**Kick-off: corded pool cleaning robot**

Our customer is a brand that sells pool equipment online. Its buyers own private pools and want the floor, walls and waterline cleaned without a technician. We plan 10,000 robots a year.

**Cleaning**
- It covers 100 m² of pool surface in a two-hour run, in water up to 2.5 m deep.
- It moves at least 12 m³/h through a clean filter.
- It keeps particles of 15 microns and larger, and holds at least 4 litres of dirt, also after it stops.

**Supply**
- The poolside unit exists: 28 V DC, 150 W, with a run timer and an off key.
- Its floating lead is given too: 15 m long, 10 mm across, two cores of 1.5 mm².

**Handling**
- The robot ships assembled. Packed for the carton, without its lead, it stays within 520 x 520 x 260 mm.
- With the lead it weighs no more than 12 kg.
- People lift it out full of water: allow 200 N where they hold it. They also haul it in by the lead: allow 100 N.
- The owner empties it at the pool's edge without turning it over.

**Environment**
- Chlorinated or salted water, and strong sun at the poolside.
- Electrical parts are protected to IP68 at 2.5 m.

**Keeping it out of the returns pile**
- A stone or toy that stops the cleaner must not break its drive.
- The owner can replace everything that rubs on the pool, without tools.
- A repairer can replace the lead without opening any sealed space.

**Making it**
The maker is a plastics moulder with a small metal shop. The slides in its moulds draw only along the three main axes, and it has no station for bending a moulding after it leaves the mould.

## Design

**What the pool asks for**

I begin with the cleaning rate. A robot that wanders should pass each spot about three times, so 100 m² in two hours means 2.5 m² a minute. With rollers 314 mm long over their brushes, that is 8 m/min. I aim for 10.

Walls are harder. The jet that leaves the top has to press the robot on. At 15 m³/h through a 72 mm outlet the jet gives ρQ²/A, about 4.3 N. At the required 12 m³/h it gives only 2.7 N. So I design for 15 m³/h, and the robot must weigh very little in water. Two closed-cell foams, both on the heavy drive motor's side, bring it to an estimated 0.24 kg, or 2.4 N. The rollers then need a grip of 2.4 / 4.3 = 0.56 on a wet wall. That is why each one carries a PVA foam ring, 24 mm wide, between its brushes. The ring is 94 mm across, so it grips only once the soft fins bend by 3 mm, which needs a trial.

**Layout: a pump between two baskets**

A bag under the belly would be simple, but the owner would have to turn the robot over. One large basket on top would sit beside the pump and pull the robot askew as it fills. I use two baskets, one on each side of a central pump. Each has its own belly slot just behind a brush, so an inlet follows close behind the leading brush whichever way it travels. The baskets widen upward over the brushes and hold about 2.7 litres each. A rubber flap on each inlet keeps the dirt in when the pump stops. The polypropylene frames are moulded over 5 to 10 micron cloth.

The rollers lie 314 mm apart and are 100 mm across, so the body is 414 mm long over the brushes.

**One drive motor, two belts**

Two drive motors would steer. But the pump takes 4 A and a drive up to 1.5 A. With a second such drive that is 7 A in the motors, or 6.0 A from the supply at 85% pulses, and the supply gives 5.4 A. Two smaller motors would fit that limit, but need another gearbox and another sealed shaft. I take one 25 W gearmotor and accept that the robot can't steer. It reverses on time, tilt and current.

The motor turns at 24 rpm. Pulleys of 20 and 15 teeth give the rollers 32 rpm, which is 10 m/min. On the floor, weight and jet press the rollers on with 6.7 N. Even with a grip of 1 they can push no harder than that, the lead's drag included: 0.34 N m at a 50 mm radius, or 0.45 N m at the motor, which is rated at 5.6. The surplus is for sand and for friction in belts and seals.

Gears would need idlers over the 159 mm between motor and roller, and would grind sand. A T10 belt, 16 mm wide, has coarse teeth and needs no grease. It wraps 119° of the drive pulley, which is 6.6 teeth. A second belt on the far side ties the rollers together. Guide wheels on eccentrics set the tension in 15° steps. They are 60 mm across, the least that this belt accepts on its back.

If a roller jams, the controller limits the motor to 6.5 N m. That puts 204 N in the belt and 4.9 N m on the roller. The 8 mm axles drive through flats, whose edges would press on bare acetal with about 65 MPa, roughly its yield. So caps and pulleys are moulded over sintered stainless hubs.

**Keeping 2.5 m of water out**

Both motors and the board share one box of glass-filled polypropylene. Separate housings would need more seals and a wet cable between them. The box has three openings, for two shafts and the lead's socket, besides its cover. At 25 kPa the 3.5 mm side wall, taken as a strip simply held over its 111.5 mm height, sees 19 MPa. The cover presses a 2.65 mm cord into a groove 2.05 mm deep.

Each shaft passes through an anodised aluminium nose with two lip seals, rated at 0.5 bar against the 0.25 bar of the depth. The noses also lead heat to the water. The pump motor takes 96 W and gives 76 W at its rating, so about 20 W must leave this way. The drive's nose reaches on into the side support, which takes the belt's pull.

The impeller has three blades with a lead of 42 mm. At 2,900 rpm, without slip, it would move 25.2 m³/h through its annulus. I count on 59% of that. It runs in a ring with 1.5 mm at the tips.

The outlet grille must let the jet through, but keep fingers off the blades. Sixteen vanes and a single ring would leave cells about 10 mm wide, which a small finger can pass. So the grille has four rings and eight vanes. The gaps between the rings are 4.4 mm, and the thinnest test finger for children is 5.6 mm. This leaves 69% of the outlet open instead of 74%. What that costs in jet has to be measured, as climbing has little to spare.

**A handle that folds and floats**

Upright, the handle stands 450 mm high, so a fixed one can't go in the carton. A recessed grip would fit, but it could not hold a float high above the body. This grip is filled with foam, which keeps the robot upright at the waterline. It folds 100° either way. Its right pivot also slides along the body, in steps of 2° up to 6° each way, and the skewed float makes the robot wander along the waterline.

Lifted at one end of the grip, one pivot takes nearly all of the 200 N. At the arm's face, 17.4 mm from the middle of the journal, the M6 bolt's thread root sees 327 MPa from bending and about 41 from tightening. A class 70 stainless bolt yields at 450. That is a factor of only 1.2, too little for a load that can fall on a foot, so the bolt is class 80, which yields at 600 and gives 1.6.

**Materials and moulds**

At 10,000 a year steel moulds make sense for nearly all the plastic. Shell, lids and handle are ASA for the sun; the shaded tub and side supports are ABS; pulleys and pivots are acetal. Walls are mostly 2.5 to 3.5 mm. The roller tubes are sawn from a PVC extrusion whose section already holds the screw ports and a keyhole track.

The brush mats are TPE. They are moulded in their curve, since the shop can't bend them later. Each is open along one seam, and two edge beads push into the tube's track. So a mat can be changed by hand with the roller in place. A closed foam ring would need the roller out, so the rings open along a seam too. Beads of wet sponge would slip out of the track. The sponge is therefore cast round a TPE backing, which holds it on twelve dovetails and has the same beads as the mats.

**Assembly and service**

The motors get their noses first. The drive then goes into the box with the board, and the pump onto the cover. The closed unit is set in the tub, the right side support centres the drive nose, and only then are the box's legs screwed down. Rollers, second support, pulleys, belts and guide wheels follow. Then come pivots, foams, the lead's plug with its clip, spine, baskets, shell, track covers and handle.

The lead ends in a plug on the box's sealed socket, held by a fork on the tub. Replacing it leaves the box shut, but handle, track covers, spine screws and shell must come off first.

**Check against the brief**

- 100 m² in two hours: to be tested. The rollers sweep 3.8 times that area, but without steering the coverage is left to chance.
- 12 m³/h: to be tested, with 15 as the design point.
- Walls and waterline: to be tested, and the tightest point. As the cloth clogs, the jet weakens and climbing suffers first. If the grip falls short, the fins must be softer or the closed-cell foams larger.
- 15 microns: missed. The cloth is rated at 5 to 10 microns, but the baskets sit on their inlets without a seal, and their rims have none either. The pump also draws unfiltered water into the tub round the drive nose and the lead's plug, under the spine's ends and through the air holes beside the outlet. Hard edges don't close to 0.015 mm, so all these gaps need soft seals, the air holes need flaps that shut while the pump draws, and the lid must still latch over the raised baskets. The seals' sections and squeeze have yet to be worked out, and so have flaps light enough for the air to lift. The model has neither yet, and both must be in it before release. 4 litres: met, 5.4. Dirt kept after stopping: flap closure to be tested.
- Supply: met while running, as 5.5 A in the motors at 85% pulses draws 4.7 A. The lead then loses nearly 2 V, which leaves the motors about 22 V. Their rated 24 V takes pulses of about 93%, to which the controller must be set, and 5.1 A of the 5.4. The controller ramps the pump's start, which is to be tested.
- Carton size: met, at about 472 x 465 x 233 mm.
- Mass: met, 10.4 kg with the lead.
- 200 N lift: to be tested. The class 80 bolt has margin; the tub's rails need a pull test.
- 100 N on the lead: to be tested. The clip's narrow bridge could see nearly 60 MPa. Its plastic breaks at about 80 when new, which is too near for a pull that recurs, so the bridge must be thicker than 3.5 mm.
- Emptying without turning over: met, though the handle must be set square before a basket clears the grip.
- IP68 at 2.5 m: to be tested. The drive's bearing and circlip are not stainless, so a leaking seal would rust them; both must become stainless.
- Water and sun: missed in salted water, otherwise to be tested. Salt pits the roller bearings' 420 steel and, more slowly, the springs' 304. The springs must be 316, and the bearings of a material that stands salt.
- Jammed drive: to be tested at the 6.5 N m limit. That is above the motor's rating, and the rotor's momentum adds to it, so the gearbox's permitted peak must first be had from its maker.
- Wearing parts without tools: met. Mats and foam rings both open along a seam and are changed with the roller in place. A ring's beads have the mats' section, on 24 mm of track instead of 145, so they take a sixth of the push.
- Lead without opening a sealed space: met.
- Slides along the main axes, no bending: not shown for the brush mats. They need no bending, but their pegs stand up to 45° off those axes, and how they leave the mould has to be worked out.

Whatever the grille keeps out, the robot may run only under water, with nobody in the pool.

design.py (build123d, millimetres) builds the pieces and their assembly, and ends with product, the parts list, where each made piece names the folder of its shop programs. Its other words: bodies: what moves as one, the first standing still; joins: how the copies of a body hold; joints: a tree, each at 0 in the pose drawn; stops: copies that meet at the end of a range; couples: gears, screws, belts and cables; followers: pushed along until they touch; rolls: how it runs on the floor; springs: their two ends; cables: drawn only; order: each copy with the way it comes from, and how far; show: about six seconds of the product at work; along: threaded on before the wire is fixed; limbs: a latch, tab or flap that bends as part of its piece; yearly: how many are made in a year; spec: the ratings, loads, sizes and flows of such a product; drives: what moves each axis; tools: tool points with their payload. Part 1 of 3:

FILE: design.py
"""Corded pool cleaning robot: two brush rollers on T10 belts, a propeller pump and two top-loading filter baskets.

x runs along the rollers (the cable leaves at +x), y is the way it travels, z is up.
"""
import functools
import math

from build123d import *


BOTH = (1, -1)
WALL, THIN, DRAFT, FINE_DRAFT = 3, 2.5, 1, 0.65
SHUT_OFF, GATE_SINK = 3.5, 0.6  # lean of the edges where a mould's halves shut on each other; depth of the places that hide a gate's scar
WALL_R, RIB_R = 1.5, 0.9  # inside corners of the mouldings: between walls, and at the roots of ribs and bosses
KEY_PLAY, HUB_PLAY, FLAT_PLAY, PIN_PLAY, PIN_PRESS, BEARING_PRESS = 0.14, 0.06, 0.08, 0.25, 0.02, 0.07
PILOT = {3.5: 2.7, 4.2: 3.3, 2.9: 2.3}  # cored holes for thread-forming screws
CLEAR = {3.5: 3.9, 4.2: 4.6, 4: 4.5, 6: 6.4}
LOCK_T = 0.9  # spring washers under the screws that turn

# Shell and lids: their tops are concentric crowns about one axis along x
SHELL_ROWS = [(81, 208, 187), (135, 203.5, 185), (188, 198, 179.5), (226, 192.5, 173.5)]  # z, half width, half length
SHELL_RADII = (2000, 1800, 41)  # in plan: sides, ends, corners
SKIRT_Z, SHOULDER_R = SHELL_ROWS[0][0], 5
SEAM, SEAM_RADII, SEAM_Z, LEDGE_W = (183, 169), (2500, 1500, 26), 200, 6
CROWN_Z, RIM_R, LEDGE_R, LID_R = -436, 660, 655, 669.5
ARCH_W, ARCH_Z, ARCH_R = 330, 133, 26
SHELL_RIB_X, SHELL_RIB_Y = (25, 100), 163.4
TAB_X, TAB_W, TAB_Z = (202.2, 204.7), 16, 46
LID_GAP, LID_EDGE_R, LID_Y, LID_CORNER = 0.8, 6, 18.5, (175.5, 24.5)
HINGE_Y, HINGE_Z, HINGE_X, KNUCKLE_L, KNUCKLE_D, LUG_L, PIN_D, HINGE_PIN_L = 16, 221, 153.5, 14, 6.4, 6, 3, 26
LID_VENT_X, LID_VENT, LID_VENT_Z, LID_STOP_X, LID_STOP_Z, LID_OPEN = 114, (8, 5), 228, 132, 222.4, 95
CATCH_Y, CATCH_W, CATCH_Z, SILL_Z = (163.8, 166.2), 40, 188.5, 192.6

# Release button and lid plunger
BUTTON, BUTTON_T, BUTTON_R, BUTTON_Y, BUTTON_Z, BUTTON_LEAN, BUTTON_TURN = 38, 3.2, 12, 181.6, 172, 7, 3.8
ROCKER_Y, ROCKER_Z, ROCKER_PIN_L, CHEEK_X = 168, 147, 60, 13
HOOK_W, HOOK_ROOT_Z, HOOK_Z = 28, 183, 198
POST_Y, POST_D, POST_BORE, POST_Z, POST_FLOOR_Z = 147.5, 15.6, 11, 197, 165
PLUNGER_D, PLUNGER_L, PLUNGER_Z, PLUNGER_LIFT, PLUNGER_SCREW_L = 10.4, 16, 201, 7, 38
STOP_Y, STOP_Z, HEEL_Y, HEEL_Z = 156, 168, 150, 160  # the button's stop, and the heel that rides on its upright spring
BUTTON_SPRING = dict(wire=0.6, outer=6.5, active_coils=9, free_length=30, fitted_length=20)
PLUNGER_SPRING = dict(wire=0.7, outer=9.8, active_coils=9, free_length=37, fitted_length=PLUNGER_Z - PLUNGER_L - POST_FLOOR_Z)

# Chassis tub, spine and baskets
TUB_ROWS = [(16, 165.5, 100), (75, 166.5, 106), (121, 167.3, 133.3), (139, 167.6, 134), (224, 169, 133.2)]  # z, half width, half length
TUB_ROOM = [(19, 162.5, 97.2), (76, 163.5, 103.1), (122.5, 164.3, 130.3), (226, 166, 131.2)]
BELLY_Z, FLOOR_Z, TUB_R = TUB_ROWS[0][0], TUB_ROOM[0][0], 657.7
DECK_Z, DECK_W = 140, 320
INLET_Y, INLET_L, INLET_W = 80, 224, 20
DRAIN_X, DRAIN_Y, DRAIN, DRAIN_STUD_Y, DRAIN_STUD_X = 50, 4, (56, 16), -11, (-22, 0, 22)
SPINE_Z, SPINE_W, SPINE_L, SPINE_SCREW_Z = 214, 100, 344, 209
OUTLET_D, GRILLE_Z, VANES, GRILLE_RINGS, GRILLE_HUB_D = 72, 206, 8, (27, 38.5, 50, 61.5), 17  # gaps of 4.4 between the rings keep a child's finger off the blades
BLEED_D, BLEED_R, BLEED_STEP = 2, 41, 11  # air holes beside the outlet
BASKET_ROWS = [(48, 150, 57, 96), (224, 157.8, 51.4, 125)]  # z, half length, inner and outer y
BASKET_Z, BASKET_WALL, BASKET_RIM = BASKET_ROWS[0][0], 2.2, (165.2, 46.7, 133.8)
WINDOW_Z, WINDOW_X, WINDOW_R, POST_W, CLOTH = ((64, 134), (144, 202)), (37.5, 109), 4, 9, 0.5
FLAP_L, FLAP_Y, FLAP_T, FLAP_STUD_Y, FLAP_STUD_X, STUD_D = 244, (60.3, 92.5), 2, 64, (-96, -48, 0, 48, 96), 4
FLAP_ROOT, FLAP_OPEN, DRAIN_OPEN = 4.6, 55, 30

# Running gear
ROLLER_Y, ROLLER_Z = 157, 50
BRUSH_D, BRUSH_L, BRUSH_FINS, BRUSH_PEGS, FOAM_D, FOAM_W = 100, 145, 24, 14, 94, 24
TUBE_D, TUBE_WALL, TUBE_END, PORT_R, PORTS = 56, 3, 157.5, 22.5, 3
CAP_D, CAP_T, CAP_HUB_X, BRUSH_KEY_L, BRUSH_KEY_ANGLE = 61, 3.5, 143, 11, 35
BEAD_R, BEAD_D, BEAD_NECK, MAT_SEAM = 23.6, 7.4, 5, 1.6  # the tube's keyhole track, which takes the beads on both edges of a brush mat
AXLE_D, AXLE_FLATS, AXLE_X, AXLE_ROUND, AXLE_THREAD = 8, 6, (143.3, 201.2), (159, 181), 13
HUB_X, ROLLER_HUB, DRIVE_HUB = 185.5, (13, 16), (16, 14)  # steel hubs in caps and pulleys: where they start in a pulley; hexagon and length
BEARING_608, BEARING_6000 = (8, 22, 7), (10, 26, 8)  # bore, outside, width
WEB_X, SUPPORT_X, BLOCK_X, BLOCK_D = (179, 182), 168, 163.5, 59
HUMP = (232, 109, 12)  # length, top and corner radius of the side support's middle
WING_Y, WING_TOP = (80, 158), 131
SUPPORT_SCREWS = [(s * y, z) for s in BOTH for y, z in ((72, 42), (104, 97))]
COVER_X, COVER_D, COVER_R, COVER_RIM_Z, COVER_SCREWS = (184, 214), 60, 7, 49, [(s * 97, 54) for s in BOTH]
PITCH, BELT_X, BELT_W, BELT_T, BELT_TOOTH = 10, 193, 16, 2, (2.65, 1.74, 2.5)  # T10: half root, half tip, height
TIP_UNDER = 1.85  # DIN 7721 T10: in the belt's middle, a pulley's tip diameter is so much under its pitch diameter
BELT_LAND, BELT_BACK = TIP_UNDER / 2, BELT_T - TIP_UNDER / 2
ROLLER_TEETH, DRIVE_TEETH, PULLEY_X, PULLEY_FLANGE, DISC_T, GROOVE_R = 15, 20, (183, 201.5), 2, 2.5, 0.6
DRIVE_Z, GUIDE_Y, GUIDE_Z, GUIDE_D, GUIDE_X = 75, 63.5, 91, 60, (184, 199.5)  # 60 is the least that a T10 belt takes on its back
# Each guide wheel runs on an eccentric, set in steps of 15 deg to 100 N in the belt: 813.8 to 823.9 for the T10-820, 779.5 to 781.1 for the T10-780
ECCENTRIC_D, ECCENTRIC_X, THROW, SERRATIONS, SERRATION_R = 26, (185.5, 197), 2.5, 24, 8.7  # journal; its floor and flange

# Sealed motor unit
BOX_X, BOX_W, BOX_Z, BOX_WALL = (-115, 145.5), 70, (35, 150), 3.5
BOX_FLANGE, BOX_FLANGE_T, GASKET_OFFSET, GASKET_D = (-123.5, 154, 99), 4.5, 4, 2.65
BOX_SCREWS = [(-117 + 53 * k, s * 45) for k in range(6) for s in BOTH]
BOX_LEGS = [(x, s * 26) for x in (-20, 105) for s in BOTH]
NOSE_SEAT_X, NOSE_FLANGE, NOSE_D, NOSE_BOSS, NOSE_L, NOSE_THREAD, NOSE_PCD = 143.5, (60, 8), 36.9, (44, 12), 19.5, (36, 1.5), 48
NOSE_BORE, NOSE_RELIEF, NOSE_SINK, NOSE_KEY = 12, (10.4, 12.7, 33.8), 9.4, (4, 5)
PILOT_D, PILOT_L, PILOT_PLAY = 32, 37, 0.14  # the drive nose reaches on into the side support
RING_GROOVE, LEAD_IN, SEAL_D, SEAL_W, NUT = (31.5, 4.4, 9.2), (14, 5), 22, 7, (46, 7)  # the O-rings' lead-in: angle and length
PUMP_SEAL_Z, DRIVE_SEAL_Z, DRIVE_BEARING_Z = 10.5, 35, 20.5  # shoulders in the noses
NOSE_BEARING_D = BEARING_6000[1] - 0.02  # N7 seat of the 6000 bearing, once anodised
CIRCLIP_GROOVE, CIRCLIP_T = (27.2, 1.3), 1.2  # a DIN 472 circlip 26 x 1.2 holds the bearing on its shoulder
CIRCLIP_Z = DRIVE_BEARING_Z - BEARING_6000[2] - CIRCLIP_GROOVE[1]
GEARBOX, DRIVE_CAN, DRIVE_SHAFT, PUMP_CAN, PUMP_SHAFT = (60, 40), (56, 60), (10, 7), (60, 94), (8, 6)
IMPELLER_D, IMPELLER_Z, HUB_D, HUB_L, BLADES, BLADE_LEAD, BLADE_SPAN = 68, 178, 15, 18, 3, 42, 96
BLADE_ROOT, BLADE_TIP, BLADE_EDGE = 3.4, 2.2, 0.9  # a blade's thickness along z: in the middle of its root and of its tip, and at both edges
GUARD_Z, GUARD_POSTS = (177, 201), [(sx * 38, sy * 27) for sx in BOTH for sy in BOTH]
BOARD, BOARD_AT, BOARD_HOLES = (74, 60, 1.6), (-74, 0, 49), [(sx * 32.5, sy * 25.5) for sx in BOTH for sy in BOTH]
SACHET, SACHET_X = (32, 41, 6.2), 114
# Both trim foams lie on the drive motor's side: in water the robot weighs 0.2 kg, so that it climbs, and that acts within 45 of its middle
TRIM, TRIM_X, COVER_RIB_H, COVER_RIB_X = (62, 69, 60), 117, 8, (-119, -50, 50)
SIDE_FOAM_X, SIDE_FOAM_L, SIDE_FOAM_LEG = 169.3, 280, (110, 84)  # inner face and length; y and z where its legs begin
DRIVE_TAGS, PUMP_TAGS, TAG_L, TAG_PITCH = 92, 32, 6, 10  # from the motors' faces
PUMP_LOOP = [(-60, 121), (-74, 138), (-96, 138), (-108, 114), (-105, 84), (-90, 72), (-76, 83), (-65, 95)]  # 230 of lead, to plug in with the cover off
SOCKETS = {"supply": (20, -22), "pump": (20, 1.2), "drive": (15, 20.8)}  # on the board
SOCKET_WAYS = {"supply": 2, "pump": 3, "drive": 4}  # each lead uses its plug's two outer ways, so a plug on the wrong header closes no circuit
SOCKET_PITCH, SOCKET_H, PLUG_H, WIRE_D = 3.96, 3.2, 16.5, 2.6  # JST VH
CABLE_D, CABLE_Y, CABLE_Z, INLET_X = 10, -14, 123, 154
BARREL, CABLE_PLUG, CABLE_SLEEVE = (16, 15), (24, 5.3, 24.8), (13, 42)  # the box's socket and the lead's plug: diameter, and ends from the box's boss
CLIP, CLIP_REACH = (52, 24, 3.5), 19

# Handle
PIVOT_Z, GRIP_Z, ARM_W, ARM_X, ARM_T, ARM_BOW, ARM_BOW_Z, ARM_CROWN, ARM_CROWN_R = 188, 400, 50, 213, 21, 1000, 288, 2, 120
ARM_PAD_X, BOLT_X, BOLT_L, SNAP_Z, SNAP_DEPTH, VENT_Z = 204.8, 227, 55, (226, 294), 8, 415
SPACER_D, JOURNAL_D, JOURNAL_X, SKEW_SLOT = 14, 9.6, (181.6, 193.2), (96.2, 15)
SLEEVE_D, SLEEVE_X, PIVOT_NUT_X, DOG = 15.6, 171.6, 180.2, (3, 1.5)
PIVOT_NUT_H, SLEEVE_STOP_GAP = 5.2, 0.6  # ISO 4032 M6; room between the left sleeve and its stop on the tub
SWIVEL_X, SWIVEL_PIN, RAIL_GAP, RAIL_X = 188.6, 8.5, 18.6, 192
SKEW_BLOCK, TOOTH_D, TOOTH_Z = (22, 19.2), 5, 8  # the block's teeth stand 1.2 deep in the rails' notches
FORK_W, RAIL_L, GUSSET_Y, GUSSET_H = 30, 108, (13.7, 33, 52.7), 12
GRIP_ROWS = [(27, 417), (27, 417), (27, 416.5), (27.3, 413.5), (28.5, 406), (31, 395), (34.3, 383.5), (36.3, 378.5),
             (36.8, 376.8), (37, 375), (37, 373), (37, 370.6), (37, 368)]  # half width and underside, from the middle out
GRIP_STEP, GRIP_TOP, GRIP_BOW, GRIP_END, GRIP_PIN = 16, 449.5, 1050, 199, (112, 412)
NECK, NECK_R, COLLAR_D, SHOULDER_D = 26, 0.6, 34, 40
FOLD, SKEW, SKEW_STEP, SKEW_SET = 100, 6, 2, -4  # set square, the grip lies on the shell at FOLD
FLOAT_D, FLOAT_L, FLOAT_WALL, FLOAT_CORE = 42, 128, 2, (37, CABLE_D - 0.6, 106.5)  # the core grips the cable

ALONG_X = Plane.YZ  # sketches in (y, z)
ALONG_Y = Plane(origin=(0, 0, 0), x_dir=(-1, 0, 0), z_dir=(0, 1, 0))  # sketches in (-x, z)


def tan(degrees):
    return math.tan(math.radians(degrees))


def polar(r, degrees):
    return r * math.cos(math.radians(degrees)), r * math.sin(math.radians(degrees))


def boss(d, start, end, spots=((0, 0),), draft=DRAFT, plane=Plane.XY):
    """Round posts along the plane's normal, d across at start and drawing in toward end."""
    h, tip = abs(end - start), d / 2 - abs(end - start) * tan(draft)
    seats = [Plane(plane.from_local_coords((u, v, start)), x_dir=plane.x_dir, z_dir=plane.z_dir * (end - start)) for u, v in spots]
    return [Solid.make_cone(d / 2, tip, h, seat) if draft else Solid.make_cylinder(d / 2, h, seat) for seat in seats]


def pilot(screw, mouth, floor, spots=((0, 0),), plane=Plane.XY):
    """Cored holes for a thread-forming screw."""
    return boss(PILOT[screw] + 0.1, mouth, floor, spots, FINE_DRAFT, plane)


def rounded(w, h, r):
    """A rectangle with round corners, or a slot where they meet."""
    with BuildSketch() as outline:
        if not r:
            Rectangle(w, h)
        elif 2 * r < min(w, h) - 0.01:
            RectangleRounded(w, h, r)
        else:
            SlotOverall(max(w, h), min(w, h), rotation=90 * (h > w))
    return outline.face()


def drawn(face, start, end, draft):
    """A face on z = 0 drawn from start to end, narrowing by the draft."""
    way = Vector(0, 0, end - start)
    face = Pos(0, 0, start) * (face if face.normal_at().dot(way) > 0 else -face)
    return Solid.extrude_taper(face, way, draft) if draft else Solid.extrude(face, way)


def pad(w, h, start, end, spots=((0, 0),), r=0, draft=DRAFT, plane=Plane.XY):
    """Ribs, lugs and pockets along the plane's normal, w x h at start and drawing in toward end."""
    d = abs(end - start) * tan(draft)
    if draft < 0:
        return pad(w - 2 * d, h - 2 * d, end, start, spots, r and r - d, -draft, plane)
    if r or not draft:
        solid = drawn(rounded(w, h, r), start, end, draft)
    else:
        way = math.copysign(1, end - start)
        solid = Solid.make_wedge(w, abs(end - start), h, d, d, w - d, h - d, Plane((-w / 2, way * h / 2, start), x_dir=(1, 0, 0), z_dir=(0, -way, 0)))
    return [plane.location * Pos(u, v) * solid for u, v in spots]


def prism(corners, start, end, plane=Plane.XY):
    """A polygon drawn out along the plane's normal."""
    face = Face(Wire.make_polygon([plane.from_local_coords((u, v, start)) for u, v in corners]))
    return Solid.extrude(face, plane.z_dir * (end - start))


def turned(corners):
    """A polygon of (radius, z) turned about z."""
    with BuildPart() as part:
        with BuildSketch(Plane.XZ):
            Polygon(*corners, align=None)
        revolve(axis=Axis.Z)
    return part.part


def flatted(d, flats, start, end, draft=0):
    """A round with two flats along z; the flats face x."""
    return boss(d, start, end, draft=draft)[0] & pad(flats, 2 * d, start, end, draft=draft)[0]


def keyed_bore(d, flats, start, end):
    """A moulded bore for a flatted shaft: it fits in the middle, where its two core pins meet."""
    return [flatted(d + KEY_PLAY, flats + KEY_PLAY, (start + end) / 2, z, -FINE_DRAFT) for z in (start, end)]


def inside_corners(part, least=30):
    """The edges along which two faces of the part meet in a hollow corner, turning by more than the least angle."""
    sides, corners = {}, []
    for face in part.faces():
        for edge in face.edges():
            sides.setdefault(edge, []).append((face.normal_at(edge @ 0.5), edge % 0.5))
    for edge, ((normal, way), *others) in sides.items():
        if any(normal.cross(other).dot(way) < 0 and normal.get_angle(other) > least for other, _ in others):
            corners.append(edge)
    return ShapeList(corners)


def twice(*solids):
    """The solids, and the same half a turn round z."""
    return [*solids, *(Rot(0, 0, 180) * s for s in solids)]


def crown(r):
    """All that lies under the crown of radius r."""
    return Solid.make_cylinder(r, 600, Plane((-300, 0, CROWN_Z), x_dir=(0, 0, -1), z_dir=(1, 0, 0)))


def crown_z(r, y):
    return CROWN_Z + math.sqrt(r * r - y * y)


def plan(z, a, b, radii, inset):
    """The body's outline at height z: four long arcs, a and b from the middle, and four corner arcs."""
    side, end, corner = radii
    p, q = Vector(a - side, 0), Vector(0, b - end)
    span, rp, rq = (q - p).length, side - corner, end - corner
    along, way = (rp ** 2 - rq ** 2 + span ** 2) / (2 * span), (q - p).normalized()
    centre = p + way * along + Vector(-way.Y, way.X) * math.sqrt(rp ** 2 - along ** 2)
    u, v = (centre - p).normalized(), (centre - q).normalized()
    first, middle, last = (centre + w * (corner - inset) for w in (u, (u + v).normalized(), v))
    quarter = [(a - inset, 0), (first.X, first.Y), (middle.X, middle.Y), (last.X, last.Y)]
    half = quarter + [(0, b - inset)] + [(-x, y) for x, y in quarter[:0:-1]]
    ring = [(s * x, s * y, z) for s in BOTH for x, y in half]
    return Wire([Edge.make_three_point_arc(ring[k - 1], ring[k], ring[k + 1]) for k in range(0, 16, 2)])


def seam(inset, draft, z0=180, z1=240):
    """The lids' outline as a drafted column."""
    return Solid.make_loft([plan(z, *SEAM, SEAM_RADII, inset + (z - SEAM_Z) * tan(draft)) for z in (z0, z1)], ruled=True)


def crowned(column, r, edge_r):
    """The column cut to a crown, with its top edge rounded."""
    with BuildPart() as part:
        add(column)
        add(crown(r), mode=Mode.INTERSECT)
        fillet(part.faces().filter_by(GeomType.CYLINDER).sort_by(SortBy.AREA)[-1].edges(), edge_r)
    return part.part


# ---------------------------------------------------------------- shell, lids, spine, buttons

@functools.cache
def skin(inset):
    return crowned(Solid.make_loft([plan(*row, SHELL_RADII, inset) for row in SHELL_ROWS]), RIM_R - inset, SHOULDER_R - inset)


def lid_recess(grow):
    return seam(-grow, -DRAFT) - crown(LEDGE_R - grow)


def shell_room(wall):
    return skin(wall) - lid_recess(wall * THIN / WALL)


def shell_end_windows(reach=230):
    """Brush arch and button window of the rear end."""
    arch = pad(ARCH_W, 2 * (ARCH_Z - ROLLER_Z), 171, reach, [(0, ROLLER_Z)], ARCH_R, -DRAFT, ALONG_Y)
    window = pad(BUTTON + 1.4, BUTTON + 1.6, 173, reach, [(0, BUTTON_Z + 0.2)], BUTTON_R + 0.7, 0, ALONG_Y)
    return arch + window


def shell_side_windows(side, reach=230):
    """Pivot hole or skew slot, cable slot, screw holes."""
    start, end = side * 186, side * reach
    holes = boss(9, start, end, [(0, SPINE_SCREW_Z)], 0, ALONG_X) + boss(CLEAR[4.2], side * 200, end, COVER_SCREWS, 0, ALONG_X)
    if side < 0:
        return holes + boss(SPACER_D + 2.5, start, end, [(0, PIVOT_Z)], 0, ALONG_X)
    slot_w, slot_top = CABLE_D + 4, CABLE_Z + 8
    cable_slot = pad(slot_w, 2 * (slot_top - SKIRT_Z), start, end, [(CABLE_Y, SKIRT_Z)], slot_w / 2, 0, ALONG_X)
    return holes + cable_slot + pad(*SKEW_SLOT, start, end, [(0, PIVOT_Z)], SKEW_SLOT[1] / 2, 0, ALONG_X)


def shell_opening():
    return [seam(LEDGE_W, 0), *twice(*pad(CATCH_W + 2, 12, 190, 210, [(0, SEAM[1] - 6.4)], draft=0))]


def make_shell():
    inner, outer = TAB_X
    gusset = [(inner - 0.25, SKIRT_Z + 3), (outer + 0.25, SKIRT_Z + 3), (inner + 0.3, SKIRT_Z + 18), (inner - 0.4, SKIRT_Z + 18)]
    with BuildPart() as ribs:  # they stand on the deck; the middle ones grip the button's pin in keyholes
        add(pad(2.6, 30, 200, DECK_Z, [(s * x, SHELL_RIB_Y + 15 - (x > 50) * 2) for x in SHELL_RIB_X for s in BOTH], draft=FINE_DRAFT))
        add(skin(WALL / 2), mode=Mode.INTERSECT)
        add(lid_recess(THIN / 2), mode=Mode.SUBTRACT)
        add(boss(PIN_D - 2 * PIN_PRESS, -ROCKER_PIN_L, ROCKER_PIN_L, [(ROCKER_Y, ROCKER_Z)], 0, ALONG_X), mode=Mode.SUBTRACT)
        add(pad(PIN_D - 0.44, 30, -ROCKER_PIN_L, ROCKER_PIN_L, [(ROCKER_Y, ROCKER_Z - 15)], draft=0, plane=ALONG_X), mode=Mode.SUBTRACT)
    with BuildPart() as tabs:  # clamped between the side supports and the track covers
        for y, _ in COVER_SCREWS:
            add(pad(outer - inner + 0.5, TAB_W, SKIRT_Z + 3, TAB_Z, [((inner + outer) / 2, y)], draft=FINE_DRAFT))
            add(prism(gusset, -y - TAB_W / 2, -y + TAB_W / 2, Plane.XZ))
    with BuildPart() as shell:
        add(skin(0))
        add(shell_room(WALL), mode=Mode.SUBTRACT)
        add(lid_recess(0), mode=Mode.SUBTRACT)
        add(twice(*shell_end_windows()), mode=Mode.SUBTRACT)
        add(twice(*ribs.solids(), *tabs.solids()))
        add(shell_opening(), mode=Mode.SUBTRACT)
        add(shell_side_windows(1) + shell_side_windows(-1), mode=Mode.SUBTRACT)
    return shell.part


@functools.cache
def lid_body(inset):
    """The rear lid as a lump, inset from its outer faces."""
    low, top = 205, 240
    with BuildPart() as lid:
        add(crowned(seam(LID_GAP + inset, DRAFT), LID_R - inset, LID_EDGE_R - inset))
        add(prism([(-200, 170), (LID_Y + inset - 0.8, 170), (LID_Y + inset + 0.4, top), (-200, top)], -200, 200, ALONG_X), mode=Mode.SUBTRACT)
        add(boss(OUTLET_D + 4 + 2 * inset, top, 170), mode=Mode.SUBTRACT)
        add(pad(40 + 2 * inset, 2 * (LID_CORNER[1] + inset), top, low, [(s * (LID_CORNER[0] + 20), 0) for s in BOTH]), mode=Mode.SUBTRACT)
        add(pad(KNUCKLE_L + 1.4 + 2 * inset, 2 * (LID_Y + 4 + inset), top, low, [(s * HINGE_X, 0) for s in BOTH]), mode=Mode.SUBTRACT)
    return lid.part


def hinge_holes(d, side, spots, reach=200):
    return boss(d, side * (HINGE_X - HINGE_PIN_L / 2 - 2), side * reach, spots, 0, ALONG_X)


def catch_window(reach=200):
    return pad(HOOK_W + 2, 5.8, CATCH_Y[0] - 0.5, reach, [(0, SILL_Z + 2.9)], draft=0, plane=ALONG_Y)


def lid_vents():
    """Two notches open the lid's highest edge, so that it holds no air."""
    return pad(LID_VENT[0], 2 * (LID_Y + LID_VENT[1]), 240, LID_VENT_Z, [(s * LID_VENT_X, 0) for s in BOTH])


def make_lid():
    half, inner, outer = BASKET_RIM
    lugs = [s * HINGE_X + k * (KNUCKLE_L + LUG_L + 0.7) / 2 for s in BOTH for k in BOTH]
    with BuildPart() as ribs:  # they hold the basket down on its inlet
        middle, size = (inner + outer) / 2 - 1, (2 * half - 7, outer - inner - 7)
        add(pad(*size, 235, 205, [(0, middle)], 4, FINE_DRAFT))
        add(pad(size[0] - 4.4, size[1] - 4.4, 235, 205, [(0, middle)], 1.8, -FINE_DRAFT), mode=Mode.SUBTRACT)
        add(crown(RIM_R + 0.2), mode=Mode.SUBTRACT)
        add(pad(5, 10, 205, 236, [(s * LID_VENT_X, inner + 3) for s in BOTH]), mode=Mode.SUBTRACT)  # the air over the basket leaves here
        gusset = prism([(LID_Y + 1, HINGE_Z), (LID_Y + 6, HINGE_Z), (inner - 3, 231), (inner - 3, 235), (LID_Y + 1, 235)], -200, 200, ALONG_X)
        add([gusset & web for web in pad(1.8, 4 * inner, 235, HINGE_Z - 1, [(x, 0) for x in lugs], draft=FINE_DRAFT)])  # behind the hinges
        add(boss(7, 220, PLUNGER_Z, [(0, POST_Y)]))  # peg that rides on the plunger
        add(boss(3.4, PLUNGER_Z, 220, [(0, POST_Y)]), mode=Mode.SUBTRACT)
        add(pad(CATCH_W, CATCH_Y[1] - CATCH_Y[0] + 0.4, 213, CATCH_Z, [(0, sum(CATCH_Y) / 2)], draft=FINE_DRAFT))
        add(lid_body(THIN / 2), mode=Mode.INTERSECT)
    with BuildPart() as lid:
        add(lid_body(0))
        add([lid_body(THIN), crown(LEDGE_R + 0.15)], mode=Mode.SUBTRACT)
        fillet(inside_corners(lid.part).filter_by_position(Axis.Z, 228, 240), WALL_R)
        add(ribs.solids())
        fillet([edge for edge in inside_corners(lid.part) if edge.center().Y > inner and edge.center().Y < POST_Y + 5], RIB_R)
        for x in lugs:
            add(boss(KNUCKLE_D, x - LUG_L / 2, x + LUG_L / 2, [(HINGE_Y, HINGE_Z)], 0, ALONG_X))
            add(pad(5, 4, x - LUG_L / 2, x + LUG_L / 2, [(LID_Y + 0.2, HINGE_Z + 1)], draft=0, plane=ALONG_X))
        add([h for s in BOTH for h in hinge_holes(PIN_D + PIN_PLAY, s, [(HINGE_Y, HINGE_Z)])] + catch_window() + lid_vents(), mode=Mode.SUBTRACT)
    return lid.part


def spine_holes(side, reach=200):
    pins = hinge_holes(PIN_D - PIN_PRESS, side, [(s * HINGE_Y, HINGE_Z) for s in BOTH], reach)
    return pins + boss(PILOT[3.5], side * 152, side * reach, [(0, SPINE_SCREW_Z)], 0, ALONG_X)


def make_spine():
    top, tube_end, lug_x = SPINE_Z + WALL, GUARD_Z[1] + 0.5, 164.5
    with BuildPart() as lips:  # they close the gap under the baskets' rims
        add(pad(2 * BASKET_RIM[0], THIN, SPINE_Z + 1, top + 4, [(0, s * (SPINE_W / 2 - 1.5)) for s in BOTH]))
        add(crown(TUB_R), mode=Mode.INTERSECT)
    with BuildPart() as spine:
        with BuildSketch(Plane.XY.offset(SPINE_Z)):
            RectangleRounded(SPINE_L, SPINE_W, 1)
        extrude(amount=WALL)
        add(lips.solids())
        add(boss(OUTLET_D + 2 * THIN, SPINE_Z, tube_end))
        add(boss(OUTLET_D - 0.4, GRILLE_Z + 1.4, top, draft=-DRAFT) + boss(OUTLET_D - 0.4, GRILLE_Z + 1.4, tube_end, draft=-DRAFT), mode=Mode.SUBTRACT)
        with BuildSketch(Plane.XY.offset(GRILLE_Z)):  # swirl grille
            with BuildLine(mode=Mode.PRIVATE) as vane:
                ThreePointArc(polar(GRILLE_HUB_D / 2 - 1, 0), polar(GRILLE_RINGS[2] / 2 - 2, 24), polar(OUTLET_D / 2 + 0.6, 24))
            with PolarLocations(0, VANES):
                SlotArc(vane.edge(), 1.4)
            for d in GRILLE_RINGS:
                add(Face(Wire.make_circle(d / 2 + 0.7), [Wire.make_circle(d / 2 - 0.7)]))
            Circle(GRILLE_HUB_D / 2)
        extrude(amount=2.8)
        add(pad(2 * lug_x - 12, 2, SPINE_Z, SPINE_Z - 8, [(0, s * 44) for s in BOTH]))  # stiffening ribs
        add(boss(BLEED_D, SPINE_Z, top, [polar(BLEED_R, 90 * s + k * BLEED_STEP) for s in BOTH for k in (-1, 0, 1)], -DRAFT), mode=Mode.SUBTRACT)
        for s in BOTH:
            add(pad(KNUCKLE_L, 5, top, top - 1.2, [(s * HINGE_X, k * (HINGE_Y + 8)) for k in BOTH]), mode=Mode.SUBTRACT)  # recesses at the hinges
            add(pad(THIN, 7, top, top + 4, [(s * (SPINE_L / 2 - 3), k * (SPINE_W / 2 - 7)) for k in BOTH]))  # lugs at the corners
            add(pad(THIN + 0.1, 26, SPINE_Z, SPINE_SCREW_Z - 6, [(s * lug_x, 0)], draft=DRAFT))  # screw lug
            add(boss(7, s * 151, s * lug_x, [(0, SPINE_SCREW_Z)], 0, ALONG_X))
            add(pad(lug_x - 151, 7, SPINE_SCREW_Z, SPINE_Z, [(s * (lug_x + 151) / 2, 0)], draft=-DRAFT))
            knuckles = [(k * HINGE_Y, HINGE_Z) for k in BOTH]
            add(boss(KNUCKLE_D, s * HINGE_X - KNUCKLE_L / 2, s * HINGE_X + KNUCKLE_L / 2, knuckles, 0, ALONG_X))
            add(pad(KNUCKLE_L, KNUCKLE_D, HINGE_Z, top, [(s * HINGE_X, y) for y, _ in knuckles], draft=-DRAFT))
            add(pad(THIN, 11, top, LID_STOP_Z, [(s * LID_STOP_X, 0)]))  # the open lids lie on these
            add(spine_holes(s), mode=Mode.SUBTRACT)
    return spine.part


def button_face(depth):
    """The shell's leaning end face, so far inside it."""
    return Plane((0, BUTTON_Y, BUTTON_Z), x_dir=(-1, 0, 0), z_dir=(0, *polar(1, BUTTON_LEAN))).offset(-depth)


def behind(depth):
    return pad(140, 140, -70, 0, draft=0, plane=button_face(depth))[0]


def button_column():
    """The cap's outline, drawn along y."""
    return pad(BUTTON + 0.3, BUTTON + 0.3, ROCKER_Y + 2, BUTTON_Y + 5, [(0, BUTTON_Z)], BUTTON_R, plane=ALONG_Y)[0]


def button_relief():
    """Under the cap the cheeks stand back from the shell."""
    return pad(2 * BUTTON, 30, -BUTTON_T - 1.8, 5, [(0, ROCKER_Z - BUTTON_Z)], draft=0, plane=button_face(0))[0] - button_column()


def make_button():
    hook, eye = CATCH_Y[0] - 0.6, [(ROCKER_Y, ROCKER_Z)]
    cheek = [(ROCKER_Y, ROCKER_Z - 3.5), (BUTTON_Y + 2, ROCKER_Z - 3.8), (BUTTON_Y + 2, 166), (ROCKER_Y + 6, 165.8), (ROCKER_Y - 2.5, ROCKER_Z + 2.4)]
    with BuildPart() as cheeks:
        add(boss(7, -BUTTON, BUTTON, eye, 0, ALONG_X))
        add(prism(cheek, -BUTTON, BUTTON, ALONG_X))
        add(button_relief(), mode=Mode.SUBTRACT)
        add(Compound(pad(2.8, 60, BUTTON_Y + 2, ROCKER_Y - 5, [(s * CHEEK_X, ROCKER_Z) for s in BOTH], draft=FINE_DRAFT, plane=ALONG_Y)), mode=Mode.INTERSECT)
    with BuildPart() as back:  # hook, rocker cheeks, stop pin and heel
        add(pad(HOOK_W, THIN + 0.3, BUTTON_Y, hook - THIN, [(0, HOOK_ROOT_Z)], draft=FINE_DRAFT, plane=ALONG_Y))
        add(prism([(hook - THIN, HOOK_ROOT_Z), (hook, HOOK_ROOT_Z), (hook, SILL_Z + 0.4), (CATCH_Y[1] - 0.4, SILL_Z + 0.4), (CATCH_Y[1] - 0.4, SILL_Z + 1.4),
                   (hook, HOOK_Z), (hook - THIN, HOOK_Z)], 0.3 - HOOK_W / 2, HOOK_W / 2 - 0.3, ALONG_X))
        add(cheeks.solids())
        add(boss(4.6, BUTTON_Y, STOP_Y + (STOP_Z - ROCKER_Z) * tan(BUTTON_TURN) + 0.15, [(0, STOP_Z)], plane=ALONG_Y))
        add(pad(7, 3, BUTTON_Y, HEEL_Y - 4, [(-CHEEK_X, HEEL_Z + 1.15)], draft=FINE_DRAFT, plane=ALONG_Y))
        add(pad(2.2, 8, BUTTON_Y, HEEL_Y, [(-CHEEK_X, HEEL_Z + 4.5)], draft=FINE_DRAFT, plane=ALONG_Y))
        add(behind(BUTTON_T / 2), mode=Mode.INTERSECT)
    with BuildPart() as button:
        add(button_column())
        add(behind(0), mode=Mode.INTERSECT)
        add(behind(BUTTON_T), mode=Mode.SUBTRACT)
        ears = [(s * (BUTTON / 2 + 0.5), 0) for s in BOTH]  # they stop on the shell
        add(pad(6, 14, -BUTTON_T, -BUTTON_T - 2, ears, draft=2, plane=button_face(0)))
        for k, length in enumerate((12, 10, 8)):  # grip ridges
            add(pad(length, 1.4, -0.5, 0.6, [(0, 3 + 6 * k)], 0.7, 10, button_face(0)))
        add(back.solids())
        add(boss(PIN_D + PIN_PLAY, -BUTTON, BUTTON, eye, 0, ALONG_X), mode=Mode.SUBTRACT)
    return button.part


def make_plunger():
    with BuildPart() as plunger:
        add(boss(PLUNGER_D + 0.2, 0, PLUNGER_L, draft=FINE_DRAFT))
        fillet(plunger.edges().sort_by(Axis.Z)[-1], 0.5)
        add(boss(PLUNGER_D - 2, PLUNGER_L, PLUNGER_L - 0.6, draft=10), mode=Mode.SUBTRACT)  # a rim round the land that the lid's peg rides on
        add(boss(PLUNGER_D - 3.6, PLUNGER_L - 0.6, PLUNGER_L, draft=10))
        add(boss(3, PLUNGER_L, PLUNGER_L - GATE_SINK, draft=10), mode=Mode.SUBTRACT)  # dimple for the gate, under the peg's hollow
        add(pilot(3.5, 0, PLUNGER_L - 3.5), mode=Mode.SUBTRACT)
    return plunger.part


def coil(wire, outer, fitted_length, **_):
    return turned([(outer / 2 - wire, 0), (outer / 2, 0), (outer / 2, fitted_length), (outer / 2 - wire, fitted_length)])


def make_button_spring():
    return coil(**BUTTON_SPRING)


def make_plunger_spring():
    return coil(**PLUNGER_SPRING)


# ---------------------------------------------------------------- tub and baskets

def hopper(rows, r):
    """A body through rows (z, half length, first y, last y), with its upright corners rounded."""
    with BuildPart() as body:
        add(prism([(y0, z) for z, _, y0, _ in rows] + [(y1, z) for z, _, _, y1 in rows[::-1]], -200, 200, ALONG_X))
        add(prism([(x, z) for z, x, *_ in rows] + [(-x, z) for z, x, *_ in rows[::-1]], -200, 200, ALONG_Y), mode=Mode.INTERSECT)
        fillet([edge for edge in body.edges() if edge.bounding_box().size.Z > 1], r)
    return body.part


def tub_body(rows, r):
    """The tub's ends follow the rows; its sides are flat, with their draft, and its floor is rounded into both."""
    (z0, x0, _), (z1, x1, _) = rows[0], rows[-1]
    with BuildPart() as body:
        add(hopper([(z, x0 + (x1 - x0) * (z - z0) / (z1 - z0), -y, y) for z, _, y in rows], r))
        fillet(body.faces().sort_by(Axis.Z)[0].edges(), r - WALL + WALL_R)
    return body.part


def skewed_y(x, skew=SKEW_SET):
    """Where the handle's axis passes x."""
    return (x + SWIVEL_X) * tan(skew)


CLIP_SCREWS = [(CABLE_Y + s * CLIP_REACH, CABLE_Z) for s in BOTH]


def tub_side_holes(side, reach=200):
    start, end = side * 160, side * reach
    holes = boss(PILOT[4.2], side * 167.5, end, SUPPORT_SCREWS, 0, ALONG_X) + boss(CLEAR[3.5], start, end, [(0, SPINE_SCREW_Z)], 0, ALONG_X)
    if side > 0:
        holes += boss(PILOT_D + 1, start, end, [(0, DRIVE_Z)], 0, ALONG_X) + boss(CABLE_PLUG[0] + 1, start, end, [(CABLE_Y, CABLE_Z)], 0, ALONG_X)
        holes += boss(PILOT[4.2], 168, end, CLIP_SCREWS, 0, ALONG_X)
    return holes


def make_tub():
    posts, root = [(0, s * POST_Y) for s in BOTH], 166.5
    with BuildPart() as decks:  # mudguards over the brushes
        add(Solid.extrude(Face(plan(DECK_Z - WALL, *SHELL_ROWS[1][1:], SHELL_RADII, WALL + 1)), (0, 0, WALL)))
        add(pad(DECK_W, 400, 0, 200, draft=0), mode=Mode.INTERSECT)
    with BuildPart() as gussets:  # they carry the robot's weight from the rails into the walls
        outer = RAIL_GAP / 2 + 2
        with BuildSketch(Plane.XZ):
            with Locations((0, PIVOT_Z)):
                half = [(root + 4, outer + GUSSET_H), (RAIL_X - 2, outer + 2.5), (RAIL_X - 2, -outer - 2.5), (root + 4, -outer - GUSSET_H)]
                Polygon(*half, *[(-x, -z) for x, z in half], align=None)
        extrude(amount=RAIL_L, both=True)
        beside_block = [(s * y, PIVOT_Z + k * (outer + GUSSET_H / 2 - 0.5)) for y in GUSSET_Y[:-1] for s in BOTH for k in BOTH]
        webs = pad(2.6, GUSSET_H + 1, root, RAIL_X, beside_block, draft=FINE_DRAFT, plane=ALONG_X)
        for side, y in ((1, GUSSET_Y[-1]), (-1, GUSSET_Y[0])):
            webs += pad(2.6, 2 * (outer + GUSSET_H), side * root, side * RAIL_X, [(s * y, PIVOT_Z) for s in BOTH], draft=FINE_DRAFT, plane=ALONG_X)
        add(Compound(webs), mode=Mode.INTERSECT)
    with BuildPart() as rails:  # +x: the skew block's track; -x: forks for the swivel
        for k in BOTH:
            z = PIVOT_Z + k * (RAIL_GAP / 2 + 1.4)
            add(pad(RAIL_L, 3.1, root, RAIL_X, [(0, z)], draft=FINE_DRAFT, plane=ALONG_X))
            add(pad(FORK_W, 3.1, -root, -RAIL_X, [(0, z)], draft=FINE_DRAFT, plane=ALONG_X))
    notches = [(skewed_y(sum(JOURNAL_X) / 2, skew), PIVOT_Z + k * TOOTH_Z) for skew in range(-SKEW, SKEW + 1, SKEW_STEP) for k in BOTH]
    with BuildPart() as tub:
        add(tub_body(TUB_ROWS, 6))
        add(crown(TUB_R), mode=Mode.INTERSECT)
        add(pad(400, SPINE_W + 0.4, SPINE_Z, 230, draft=-DRAFT), mode=Mode.SUBTRACT)
        add(decks.part)
        add(boss(9.4, root - 2, WEB_X[0], CLIP_SCREWS, plane=ALONG_X))
        for s in BOTH:
            add(boss(9.4, s * (root - 2), s * WEB_X[0], SUPPORT_SCREWS, plane=ALONG_X))
        add(tub_body(TUB_ROOM, 3), mode=Mode.SUBTRACT)
        add(pad(INLET_L + 5.6, INLET_W + 5.4, FLOOR_Z, BASKET_Z, [(0, s * INLET_Y) for s in BOTH], 5.6, FINE_DRAFT))
        fillet([edge for edge in inside_corners(tub.part) if edge.length > 2 * WALL], WALL_R)
        add([*rails.solids(), *gussets.solids()])
        add(pad(THIN, SLEEVE_D - 2, -root, SLEEVE_STOP_GAP - SLEEVE_X, [(0, PIVOT_Z)], THIN / 2, plane=ALONG_X))  # it keeps the left sleeve's dogs in their slot
        fillet(inside_corners(tub.part).filter_by_position(Axis.Z, DECK_Z + WALL, SPINE_Z - 1), RIB_R)
        for k in BOTH:
            z, fork = PIVOT_Z + k * (RAIL_GAP / 2 + 1.4), SWIVEL_PIN + 0.3
            add(pad(40 + fork, fork, z - 3, z + 3, [(-SWIVEL_X - 20, 0)], fork / 2, 0), mode=Mode.SUBTRACT)
        add(boss(TOOTH_D + 0.4, RAIL_X, JOURNAL_X[0] - 6, notches, FINE_DRAFT, ALONG_X), mode=Mode.SUBTRACT)
        add(pad(INLET_L + 0.6, INLET_W + 0.6, BELLY_Z, BASKET_Z, [(0, s * INLET_Y) for s in BOTH], 3.3, FINE_DRAFT), mode=Mode.SUBTRACT)
        add(boss(POST_D + 0.6, DECK_Z, POST_Z, posts, FINE_DRAFT))
        add(twice(*pad(8, 4, DECK_Z, STOP_Z + 6, [(0, STOP_Y - 1.75)], draft=FINE_DRAFT)))  # the button's stop
        add(twice(*boss(4.8, DECK_Z, HEEL_Z - 3, [(CHEEK_X, HEEL_Y)])))  # its spring stands on this peg
        add(twice(*pad(2.5, 6, DECK_Z, ROCKER_Z - PIN_D / 2 - 0.1, [(s * (ROCKER_PIN_L / 2 - 1.8), ROCKER_Y) for s in BOTH])))
        add(twice(*pad(2.8, 6, DECK_Z, ROCKER_Z + 3, [(s * (ROCKER_PIN_L / 2 + 1.6), ROCKER_Y) for s in BOTH])))  # end stops of the button's pin
        add(boss(POST_BORE + 0.3, POST_Z, POST_FLOOR_Z, posts, FINE_DRAFT) + boss(POST_BORE, DECK_Z - WALL, POST_FLOOR_Z - THIN, posts), mode=Mode.SUBTRACT)
        add(boss(CLEAR[3.5], DECK_Z, POST_Z, posts, 0), mode=Mode.SUBTRACT)
        with BuildSketch(Plane.XY.offset(BELLY_Z)):  # drains, their flaps' stud holes and the motor box's screws
            for s in BOTH:
                with Locations((s * DRAIN_X, DRAIN_Y)):
                    RectangleRounded(*DRAIN, 4)
                with Locations(*[(s * DRAIN_X + x, DRAIN_STUD_Y) for x in DRAIN_STUD_X]):
                    Circle(STUD_D / 2)
            with Locations(*BOX_LEGS):
                Circle(CLEAR[4.2] / 2)
        extrude(amount=WALL, mode=Mode.SUBTRACT)
        add(tub_side_holes(1) + tub_side_holes(-1), mode=Mode.SUBTRACT)
    return tub.part


def basket_at(z, inset=0.0):
    """Half length, inner and outer y of the basket's walls at that height."""
    (z0, *low), (z1, *high) = BASKET_ROWS
    x, y0, y1 = (a + (b - a) * (z - z0) / (z1 - z0) for a, b in zip(low, high))
    return x - inset, y0 + inset, y1 - inset


def basket_body(inset):
    return hopper([(z, *basket_at(z, inset)) for z in (BASKET_Z + inset, BASKET_ROWS[1][0] + inset)], 5 - inset)


def basket_long_windows(wall, reach=60):
    """Eight windows through the inner (1) or outer (2) long wall."""
    way, cutters = (-1, 1)[wall - 1], []
    for z0, z1 in WINDOW_Z:
        deep = min(way * basket_at(z, 2 * BASKET_WALL)[wall] for z in (z0, z1)) * way
        spots = [(s * x, (z0 + z1) / 2) for x in WINDOW_X for s in BOTH]
        cutters += pad(WINDOW_X[1] - WINDOW_X[0] - POST_W + 2, z1 - z0, deep, deep + way * reach, spots, WINDOW_R, 0, ALONG_Y)
    return cutters

def basket_end_windows(side, reach=200):
    with BuildSketch(ALONG_X.offset(side * 145)) as windows:
        for z0, z1 in WINDOW_Z:
            Polygon((basket_at(z0, 11)[1], z0), (basket_at(z0, 11)[2], z0), (basket_at(z1, 11)[2], z1), (basket_at(z1, 11)[1], z1), align=None)
        fillet(windows.vertices(), WINDOW_R)
    return [Solid.extrude(face, (side * (reach - 145), 0, 0)) for face in windows.sketch.faces()]


def make_basket():
    half, inner, outer = BASKET_RIM
    with BuildPart() as rim:
        add(pad(2 * half, outer - inner, 200, 230, [(0, (inner + outer) / 2)], 2, 0))
        add(crown(RIM_R - BASKET_WALL), mode=Mode.SUBTRACT)
    with BuildPart() as basket:
        add([basket_body(0), rim.part])
        add(crown(RIM_R), mode=Mode.INTERSECT)
        add(basket_body(BASKET_WALL), mode=Mode.SUBTRACT)
        add(pad(INLET_L - 0.8, INLET_W - 0.6, BASKET_Z, BASKET_Z - 4, [(0, INLET_Y)], 3, 3))  # spigot in the tub's duct
        add(pad(INLET_L - 5, INLET_W - 4.8, BASKET_Z - 4, BASKET_Z + BASKET_WALL, [(0, INLET_Y)], 1.5), mode=Mode.SUBTRACT)
        add(boss(STUD_D, BASKET_Z, BASKET_Z + BASKET_WALL, [(x, FLAP_STUD_Y) for x in FLAP_STUD_X], 0), mode=Mode.SUBTRACT)
        add(basket_long_windows(1) + basket_long_windows(2) + basket_end_windows(1) + basket_end_windows(-1), mode=Mode.SUBTRACT)
        add(basket_cloth(), mode=Mode.SUBTRACT)
    return basket.part


def cloth(wall, far=False):
    """The filter cloth on the end (0), inner (1) or outer (2) wall: its place, and its corners in the flat."""
    z0, z1 = WINDOW_Z[0][0] - 6, WINDOW_Z[1][1] + 6
    low, high = basket_at(z0, BASKET_WALL), basket_at(z1, BASKET_WALL)
    if wall == 0:
        foot, head = (Vector(-row[0] if far else row[0], 0, z) for row, z in ((low, z0), (high, z1)))
        across = Vector(0, -1, 0)
        spans = [(-row[2] + 3.5, -row[1] - 3.5) for row in (low, high)]
    else:
        foot, head, across = Vector(0, low[wall], z0), Vector(0, high[wall], z1), Vector((-1, 1)[wall - 1], 0, 0)
        spans = [(3.5 - row[0], row[0] - 3.5) for row in (low, high)]
    h = (head - foot).length
    return Plane(foot, x_dir=across, z_dir=across.cross(head - foot)).offset(0 if far else -CLOTH).location, [(spans[0][0], 0), (spans[0][1], 0), (spans[1][1], h), (spans[1][0], h)]


def cloth_panel(wall):
    with BuildPart() as panel:
        with BuildSketch():
            Polygon(*cloth(wall)[1], align=None)
        extrude(amount=CLOTH)
    return panel.part


def basket_cloth():
    """The four panels as they lie on the mould's core; the frame is moulded over them, flush inside."""
    return [cloth(wall, far)[0] * cloth_panel(wall) for wall, far in ((0, False), (0, True), (1, False), (2, False))]


def make_end_cloth():
    return cloth_panel(0)


def make_inner_cloth():
    return cloth_panel(1)


def make_outer_cloth():
    return cloth_panel(2)


def flap(length, y0, y1, studs, floor):
    """A rubber flap on z = 0 with a row of pull-through studs along y = 0."""
    r = STUD_D / 2
    stud = turned([(0, 0), (r, 0), (r, -floor), (r + 0.6, -floor), (r + 0.6, -floor - 0.6), (r - 0.8, -floor - 3), (0, -floor - 3)])
    with BuildPart() as part:
        with BuildSketch():
            with Locations((0, (y0 + y1) / 2)):
                RectangleRounded(length, y1 - y0, 3)
        extrude(amount=FLAP_T)
        with Locations(*[(x, 0) for x in studs]):
            add(stud)
        add(pad(length, 2.4, FLAP_T, FLAP_T / 2, [(0, FLAP_ROOT)], draft=20), mode=Mode.SUBTRACT)  # it bends along this groove
    return part.part


def make_inlet_flap():
    width = FLAP_Y[1] - FLAP_STUD_Y
    with BuildPart() as part:
        add(flap(FLAP_L, FLAP_Y[0] - FLAP_STUD_Y, width, FLAP_STUD_X, BASKET_WALL))
        add(pad(1.6, width - 10, FLAP_T, FLAP_T + 1.5, [(x + 24, width / 2 + 3) for x in FLAP_STUD_X[:-1]], draft=5))  # stiffening ribs
    return part.part


def make_drain_flap():
    return flap(DRAIN[0] + 10, -4, DRAIN_Y + DRAIN[1] / 2 + 5 - DRAIN_STUD_Y, DRAIN_STUD_X, WALL)


# ---------------------------------------------------------------- running gear; round pieces are built along z, which is the robot's x

ROLLERS = [(s * ROLLER_Y, ROLLER_Z) for s in BOTH]
GUIDES = [(s * GUIDE_Y, GUIDE_Z) for s in BOTH]
GUIDE_SCREWS = [(s * (GUIDE_Y + THROW), GUIDE_Z) for s in BOTH]
PORT_SPOTS = [polar(PORT_R, 360 * k / PORTS) for k in range(PORTS)]
FLOOD_SPOTS = [polar(17.5, 30 + 360 * k / PORTS) for k in range(PORTS)]


def support_outline(inset):
    length, top, r = HUMP
    with BuildSketch() as outline:
        with Locations((0, ROLLER_Z)):
            SlotCenterToCenter(2 * ROLLER_Y, BLOCK_D - 6 - 2 * inset)
        with Locations((0, (top + ROLLER_Z - 10) / 2)):
            RectangleRounded(length - 2 * inset, top - ROLLER_Z + 10 - 2 * inset, r - inset)
        fillet([v for v in outline.vertices() if abs(abs(v.X) + inset - length / 2) < 0.1 and v.Y < top - r - 1], WALL_R + inset)
    return outline.face()


def support_body(inset, start, end, draft):
    if draft < 0:
        return support_body(inset + abs(end - start) * tan(draft), end, start, -draft)
    return ALONG_X.location * drawn(support_outline(inset), start, end, draft)


def serrations(width):
    """A ring of ridges about z on the side support's outer face; the eccentric's foot has their grooves."""
    ridge = pad(width + 1.3, width, WEB_X[1], WEB_X[1] + width / 2, [(SERRATION_R, 0)], draft=28)[0]
    return [Rot(0, 0, 360 * k / SERRATIONS) * ridge for k in range(SERRATIONS)]


def make_side_support(stock=0):
    """The seats of the bearings and of the drive nose are moulded smaller by stock, and then bored."""
    inner, outer = WEB_X
    along_x = dict(plane=ALONG_X)
    (_, d, width), nose, seat = BEARING_608, [(0, DRIVE_Z)], PILOT_D + PILOT_PLAY
    wings = [(s * sum(WING_Y) / 2, (WING_TOP + ROLLER_Z) / 2) for s in BOTH]
    with BuildPart() as support:
        add(support_body(0, outer, SUPPORT_X, DRAFT))
        add(support_body(THIN, inner, SUPPORT_X - 1, -DRAFT), mode=Mode.SUBTRACT)
        add(pad(2, BLOCK_D - 9, inner, SUPPORT_X + 1, [(s * 108, ROLLER_Z) for s in BOTH], **along_x))  # ribs
        add(pad(2, HUMP[1] - ROLLER_Z - 8, inner, SUPPORT_X + 1, [(y + k * 11, (HUMP[1] + ROLLER_Z) / 2 + 3) for y, _ in GUIDE_SCREWS for k in (-1, 0, 1)], **along_x))
        add(pad(HUMP[0] - 3, 2, inner, SUPPORT_X + 1, [(0, GUIDE_Z - 0.5)], **along_x))
        add(pad(2 * ROLLER_Y - BLOCK_D + 4, 2, inner, SUPPORT_X + 1, [(0, ROLLER_Z + 7)], **along_x))
        add(pad(WING_Y[1] - WING_Y[0], WING_TOP - ROLLER_Z, outer, inner, wings, 12, **along_x))  # wings that screen the belt from the brush arches
        add(boss(BLOCK_D, outer, BLOCK_X, ROLLERS, **along_x))  # roller blocks
        add(boss(BLOCK_D - 2 * WALL, inner, BLOCK_X, ROLLERS, -DRAFT, ALONG_X), mode=Mode.SUBTRACT)
        add(pad(BLOCK_D - 3, 2, inner, SUPPORT_X + 3, ROLLERS, **along_x) + pad(2, BLOCK_D - 3, inner, SUPPORT_X + 3, ROLLERS, **along_x))
        add(boss(d + 6, inner, inner - width - 1, ROLLERS, **along_x) + boss(PILOT_D + 7, inner, inner - width - 1, nose, **along_x))  # seats
        add(boss(10, outer, TAB_X[0] + 0.05, COVER_SCREWS, **along_x) + boss(9.4, inner, SUPPORT_X, GUIDE_SCREWS, **along_x))
        fillet([edge for edge in inside_corners(support.part, 20) if edge.center().X > SUPPORT_X + 3.5], RIB_R)
        add(boss(d - BEARING_PRESS - stock, inner, inner - width, ROLLERS, -DRAFT * bool(stock), ALONG_X), mode=Mode.SUBTRACT)
        add(boss(d - BEARING_PRESS, inner - width, SUPPORT_X, ROLLERS, -20, ALONG_X) + boss(d - 4, inner, outer, ROLLERS, -2, ALONG_X), mode=Mode.SUBTRACT)
        add(boss(seat - stock, outer, inner - width, nose, -DRAFT * bool(stock), ALONG_X), mode=Mode.SUBTRACT)
        add(boss(seat, inner - width, SUPPORT_X, nose, -20, ALONG_X), mode=Mode.SUBTRACT)
        add(boss(13.4, inner, inner - 3, SUPPORT_SCREWS, **along_x))  # sockets for the tub's bosses
        add(boss(9.2, inner, inner - 3, SUPPORT_SCREWS, -3, ALONG_X) + boss(CLEAR[4.2], inner, outer, SUPPORT_SCREWS, 0, ALONG_X), mode=Mode.SUBTRACT)
        add([ALONG_X.location * Pos(*spot) * ridge for spot in GUIDE_SCREWS for ridge in serrations(1.2)])  # they lock the eccentrics
        add(pilot(4.2, TAB_X[0] + 0.05, outer, COVER_SCREWS, ALONG_X) + pilot(4.2, outer, SUPPORT_X + 1.5, GUIDE_SCREWS, ALONG_X), mode=Mode.SUBTRACT)
    return support.part


def cover_body(inset):
    height = COVER_D - 2 * inset
    with BuildPart() as body:
        add(pad(2 * ROLLER_Y + height, height, COVER_X[0] - inset, COVER_X[1] - inset, [(0, ROLLER_Z)], height / 2, plane=ALONG_X))
        fillet(body.faces().sort_by(Axis.X)[-1].edges(), COVER_R - inset)
    return body.part


def cover_gaps():
    """The rim is open below, and on top where the guide wheels and the shell's tabs pass."""
    start, end = COVER_X[0] - 1, TAB_X[1] + 1.5
    below = pad(500, 2 * COVER_RIM_Z, start, end, draft=SHUT_OFF, plane=ALONG_X)
    return below + pad(2 * (COVER_SCREWS[0][0] + TAB_W / 2 + 2.5), 20, start, end, [(0, ROLLER_Z + COVER_D / 2)], draft=SHUT_OFF, plane=ALONG_X)


def make_track_cover():
    with BuildPart() as cover:
        add(cover_body(0))
        add([cover_body(THIN), *cover_gaps()], mode=Mode.SUBTRACT)
        add(boss(13.6, COVER_X[1] - 1, TAB_X[1] - 0.05, COVER_SCREWS, plane=ALONG_X))
        fillet([edge for edge in inside_corners(cover.part) if edge.geom_type == GeomType.CIRCLE and edge.is_closed], RIB_R)
        add(boss(9, COVER_X[1], TAB_X[1] + THIN, COVER_SCREWS, plane=ALONG_X), mode=Mode.SUBTRACT)
        add(boss(CLEAR[4.2], TAB_X[0], COVER_X[1], COVER_SCREWS, 0, ALONG_X), mode=Mode.SUBTRACT)
    return cover.part


def keyhole(grow):
    """The track along the roller tube, or the mat's two beads in it; it opens toward -x."""
    with BuildSketch() as track:
        with Locations((-BEAD_R, 0)):
            Circle(BEAD_D / 2 + grow)
            Rectangle(CAP_D / 2 - BEAD_R - 0.5, BEAD_NECK + 2 * grow, align=(Align.MAX, Align.CENTER))
    return track.face()


def tube_section():
    with BuildSketch() as section:
        Circle(TUBE_D / 2)
        Circle(TUBE_D / 2 - TUBE_WALL, mode=Mode.SUBTRACT)
        with Locations(*PORT_SPOTS):  # screw ports
            Circle(3.8)
            Circle(PILOT[3.5] / 2, mode=Mode.SUBTRACT)
        with Locations((-BEAD_R, 0)):
            Circle(BEAD_D / 2 + 2)
        add(keyhole(0), mode=Mode.SUBTRACT)
        Circle(TUBE_D / 2, mode=Mode.INTERSECT)
    return section.face()


def make_roller_tube():
    with BuildPart() as tube:
        extrude(tube_section(), amount=TUBE_END, both=True)
    return tube.part


def sector(angle):
    """A wedge about +x, on z = 0."""
    return Face(Wire.make_polygon([(0, 0), polar(BRUSH_D, -angle / 2), polar(BRUSH_D, angle / 2)]))


def mat_back(start, end):
    """The back of a brush mat or a foam ring: open along one seam, with a bead on each edge."""
    with BuildSketch() as back:
        Circle(CAP_D / 2)
        Circle(TUBE_D / 2 - 0.3, mode=Mode.SUBTRACT)
        add(keyhole(0.04))
        Rectangle(BRUSH_D / 2, MAT_SEAM, align=(Align.MAX, Align.CENTER), mode=Mode.SUBTRACT)
    return drawn(back.face(), start, end, 0)


def brush_notch():
    """It takes the key of the roller cap."""
    return drawn(sector(BRUSH_KEY_ANGLE + 2), BRUSH_L - BRUSH_KEY_L, BRUSH_L + 1, 0)


def make_brush(posts=boss):
    """A mat that is open along one seam: it is sprung over the roller in place, and the beads on its two edges are thumbed into the tube's track."""
    root, tip, step, slits, bay = CAP_D / 2, BRUSH_D / 2, BRUSH_L / BRUSH_PEGS, 5, 360 / BRUSH_FINS
    with BuildPart() as fin:
        add(prism([(root - 1, -1.1), (tip, -0.6), (tip, 0.6), (root - 1, 1.1)], 0, BRUSH_L))
        with Locations(*[(tip, 0, BRUSH_L * k / slits) for k in range(1, slits)]):
            Box(12, 4, 1.4, mode=Mode.SUBTRACT)
    pegs = posts(2.6, root - 1, tip - 2, [(0, step * (k + 0.5)) for k in range(BRUSH_PEGS)], 1.5, ALONG_X)
    with BuildPart() as brush:
        add(mat_back(0, BRUSH_L))
        add([Rot(0, 0, bay * (k + 0.5)) * fin.solid() for k in range(BRUSH_FINS)]
            + [Rot(0, 0, 180 + bay * k) * peg for k in range(1, BRUSH_FINS) for peg in pegs])
        add(brush_notch(), mode=Mode.SUBTRACT)
    return brush.part


def foam_keys():
    """Dovetails along the foam ring's backing, which hold the sponge."""
    root = CAP_D / 2
    key = prism([(root - 1, -1), (root + 3, -1.7), (root + 3, 1.7), (root - 1, 1)], -FOAM_W / 2, FOAM_W / 2)
    return [Rot(0, 0, 15 + 30 * k) * key for k in range(12)]
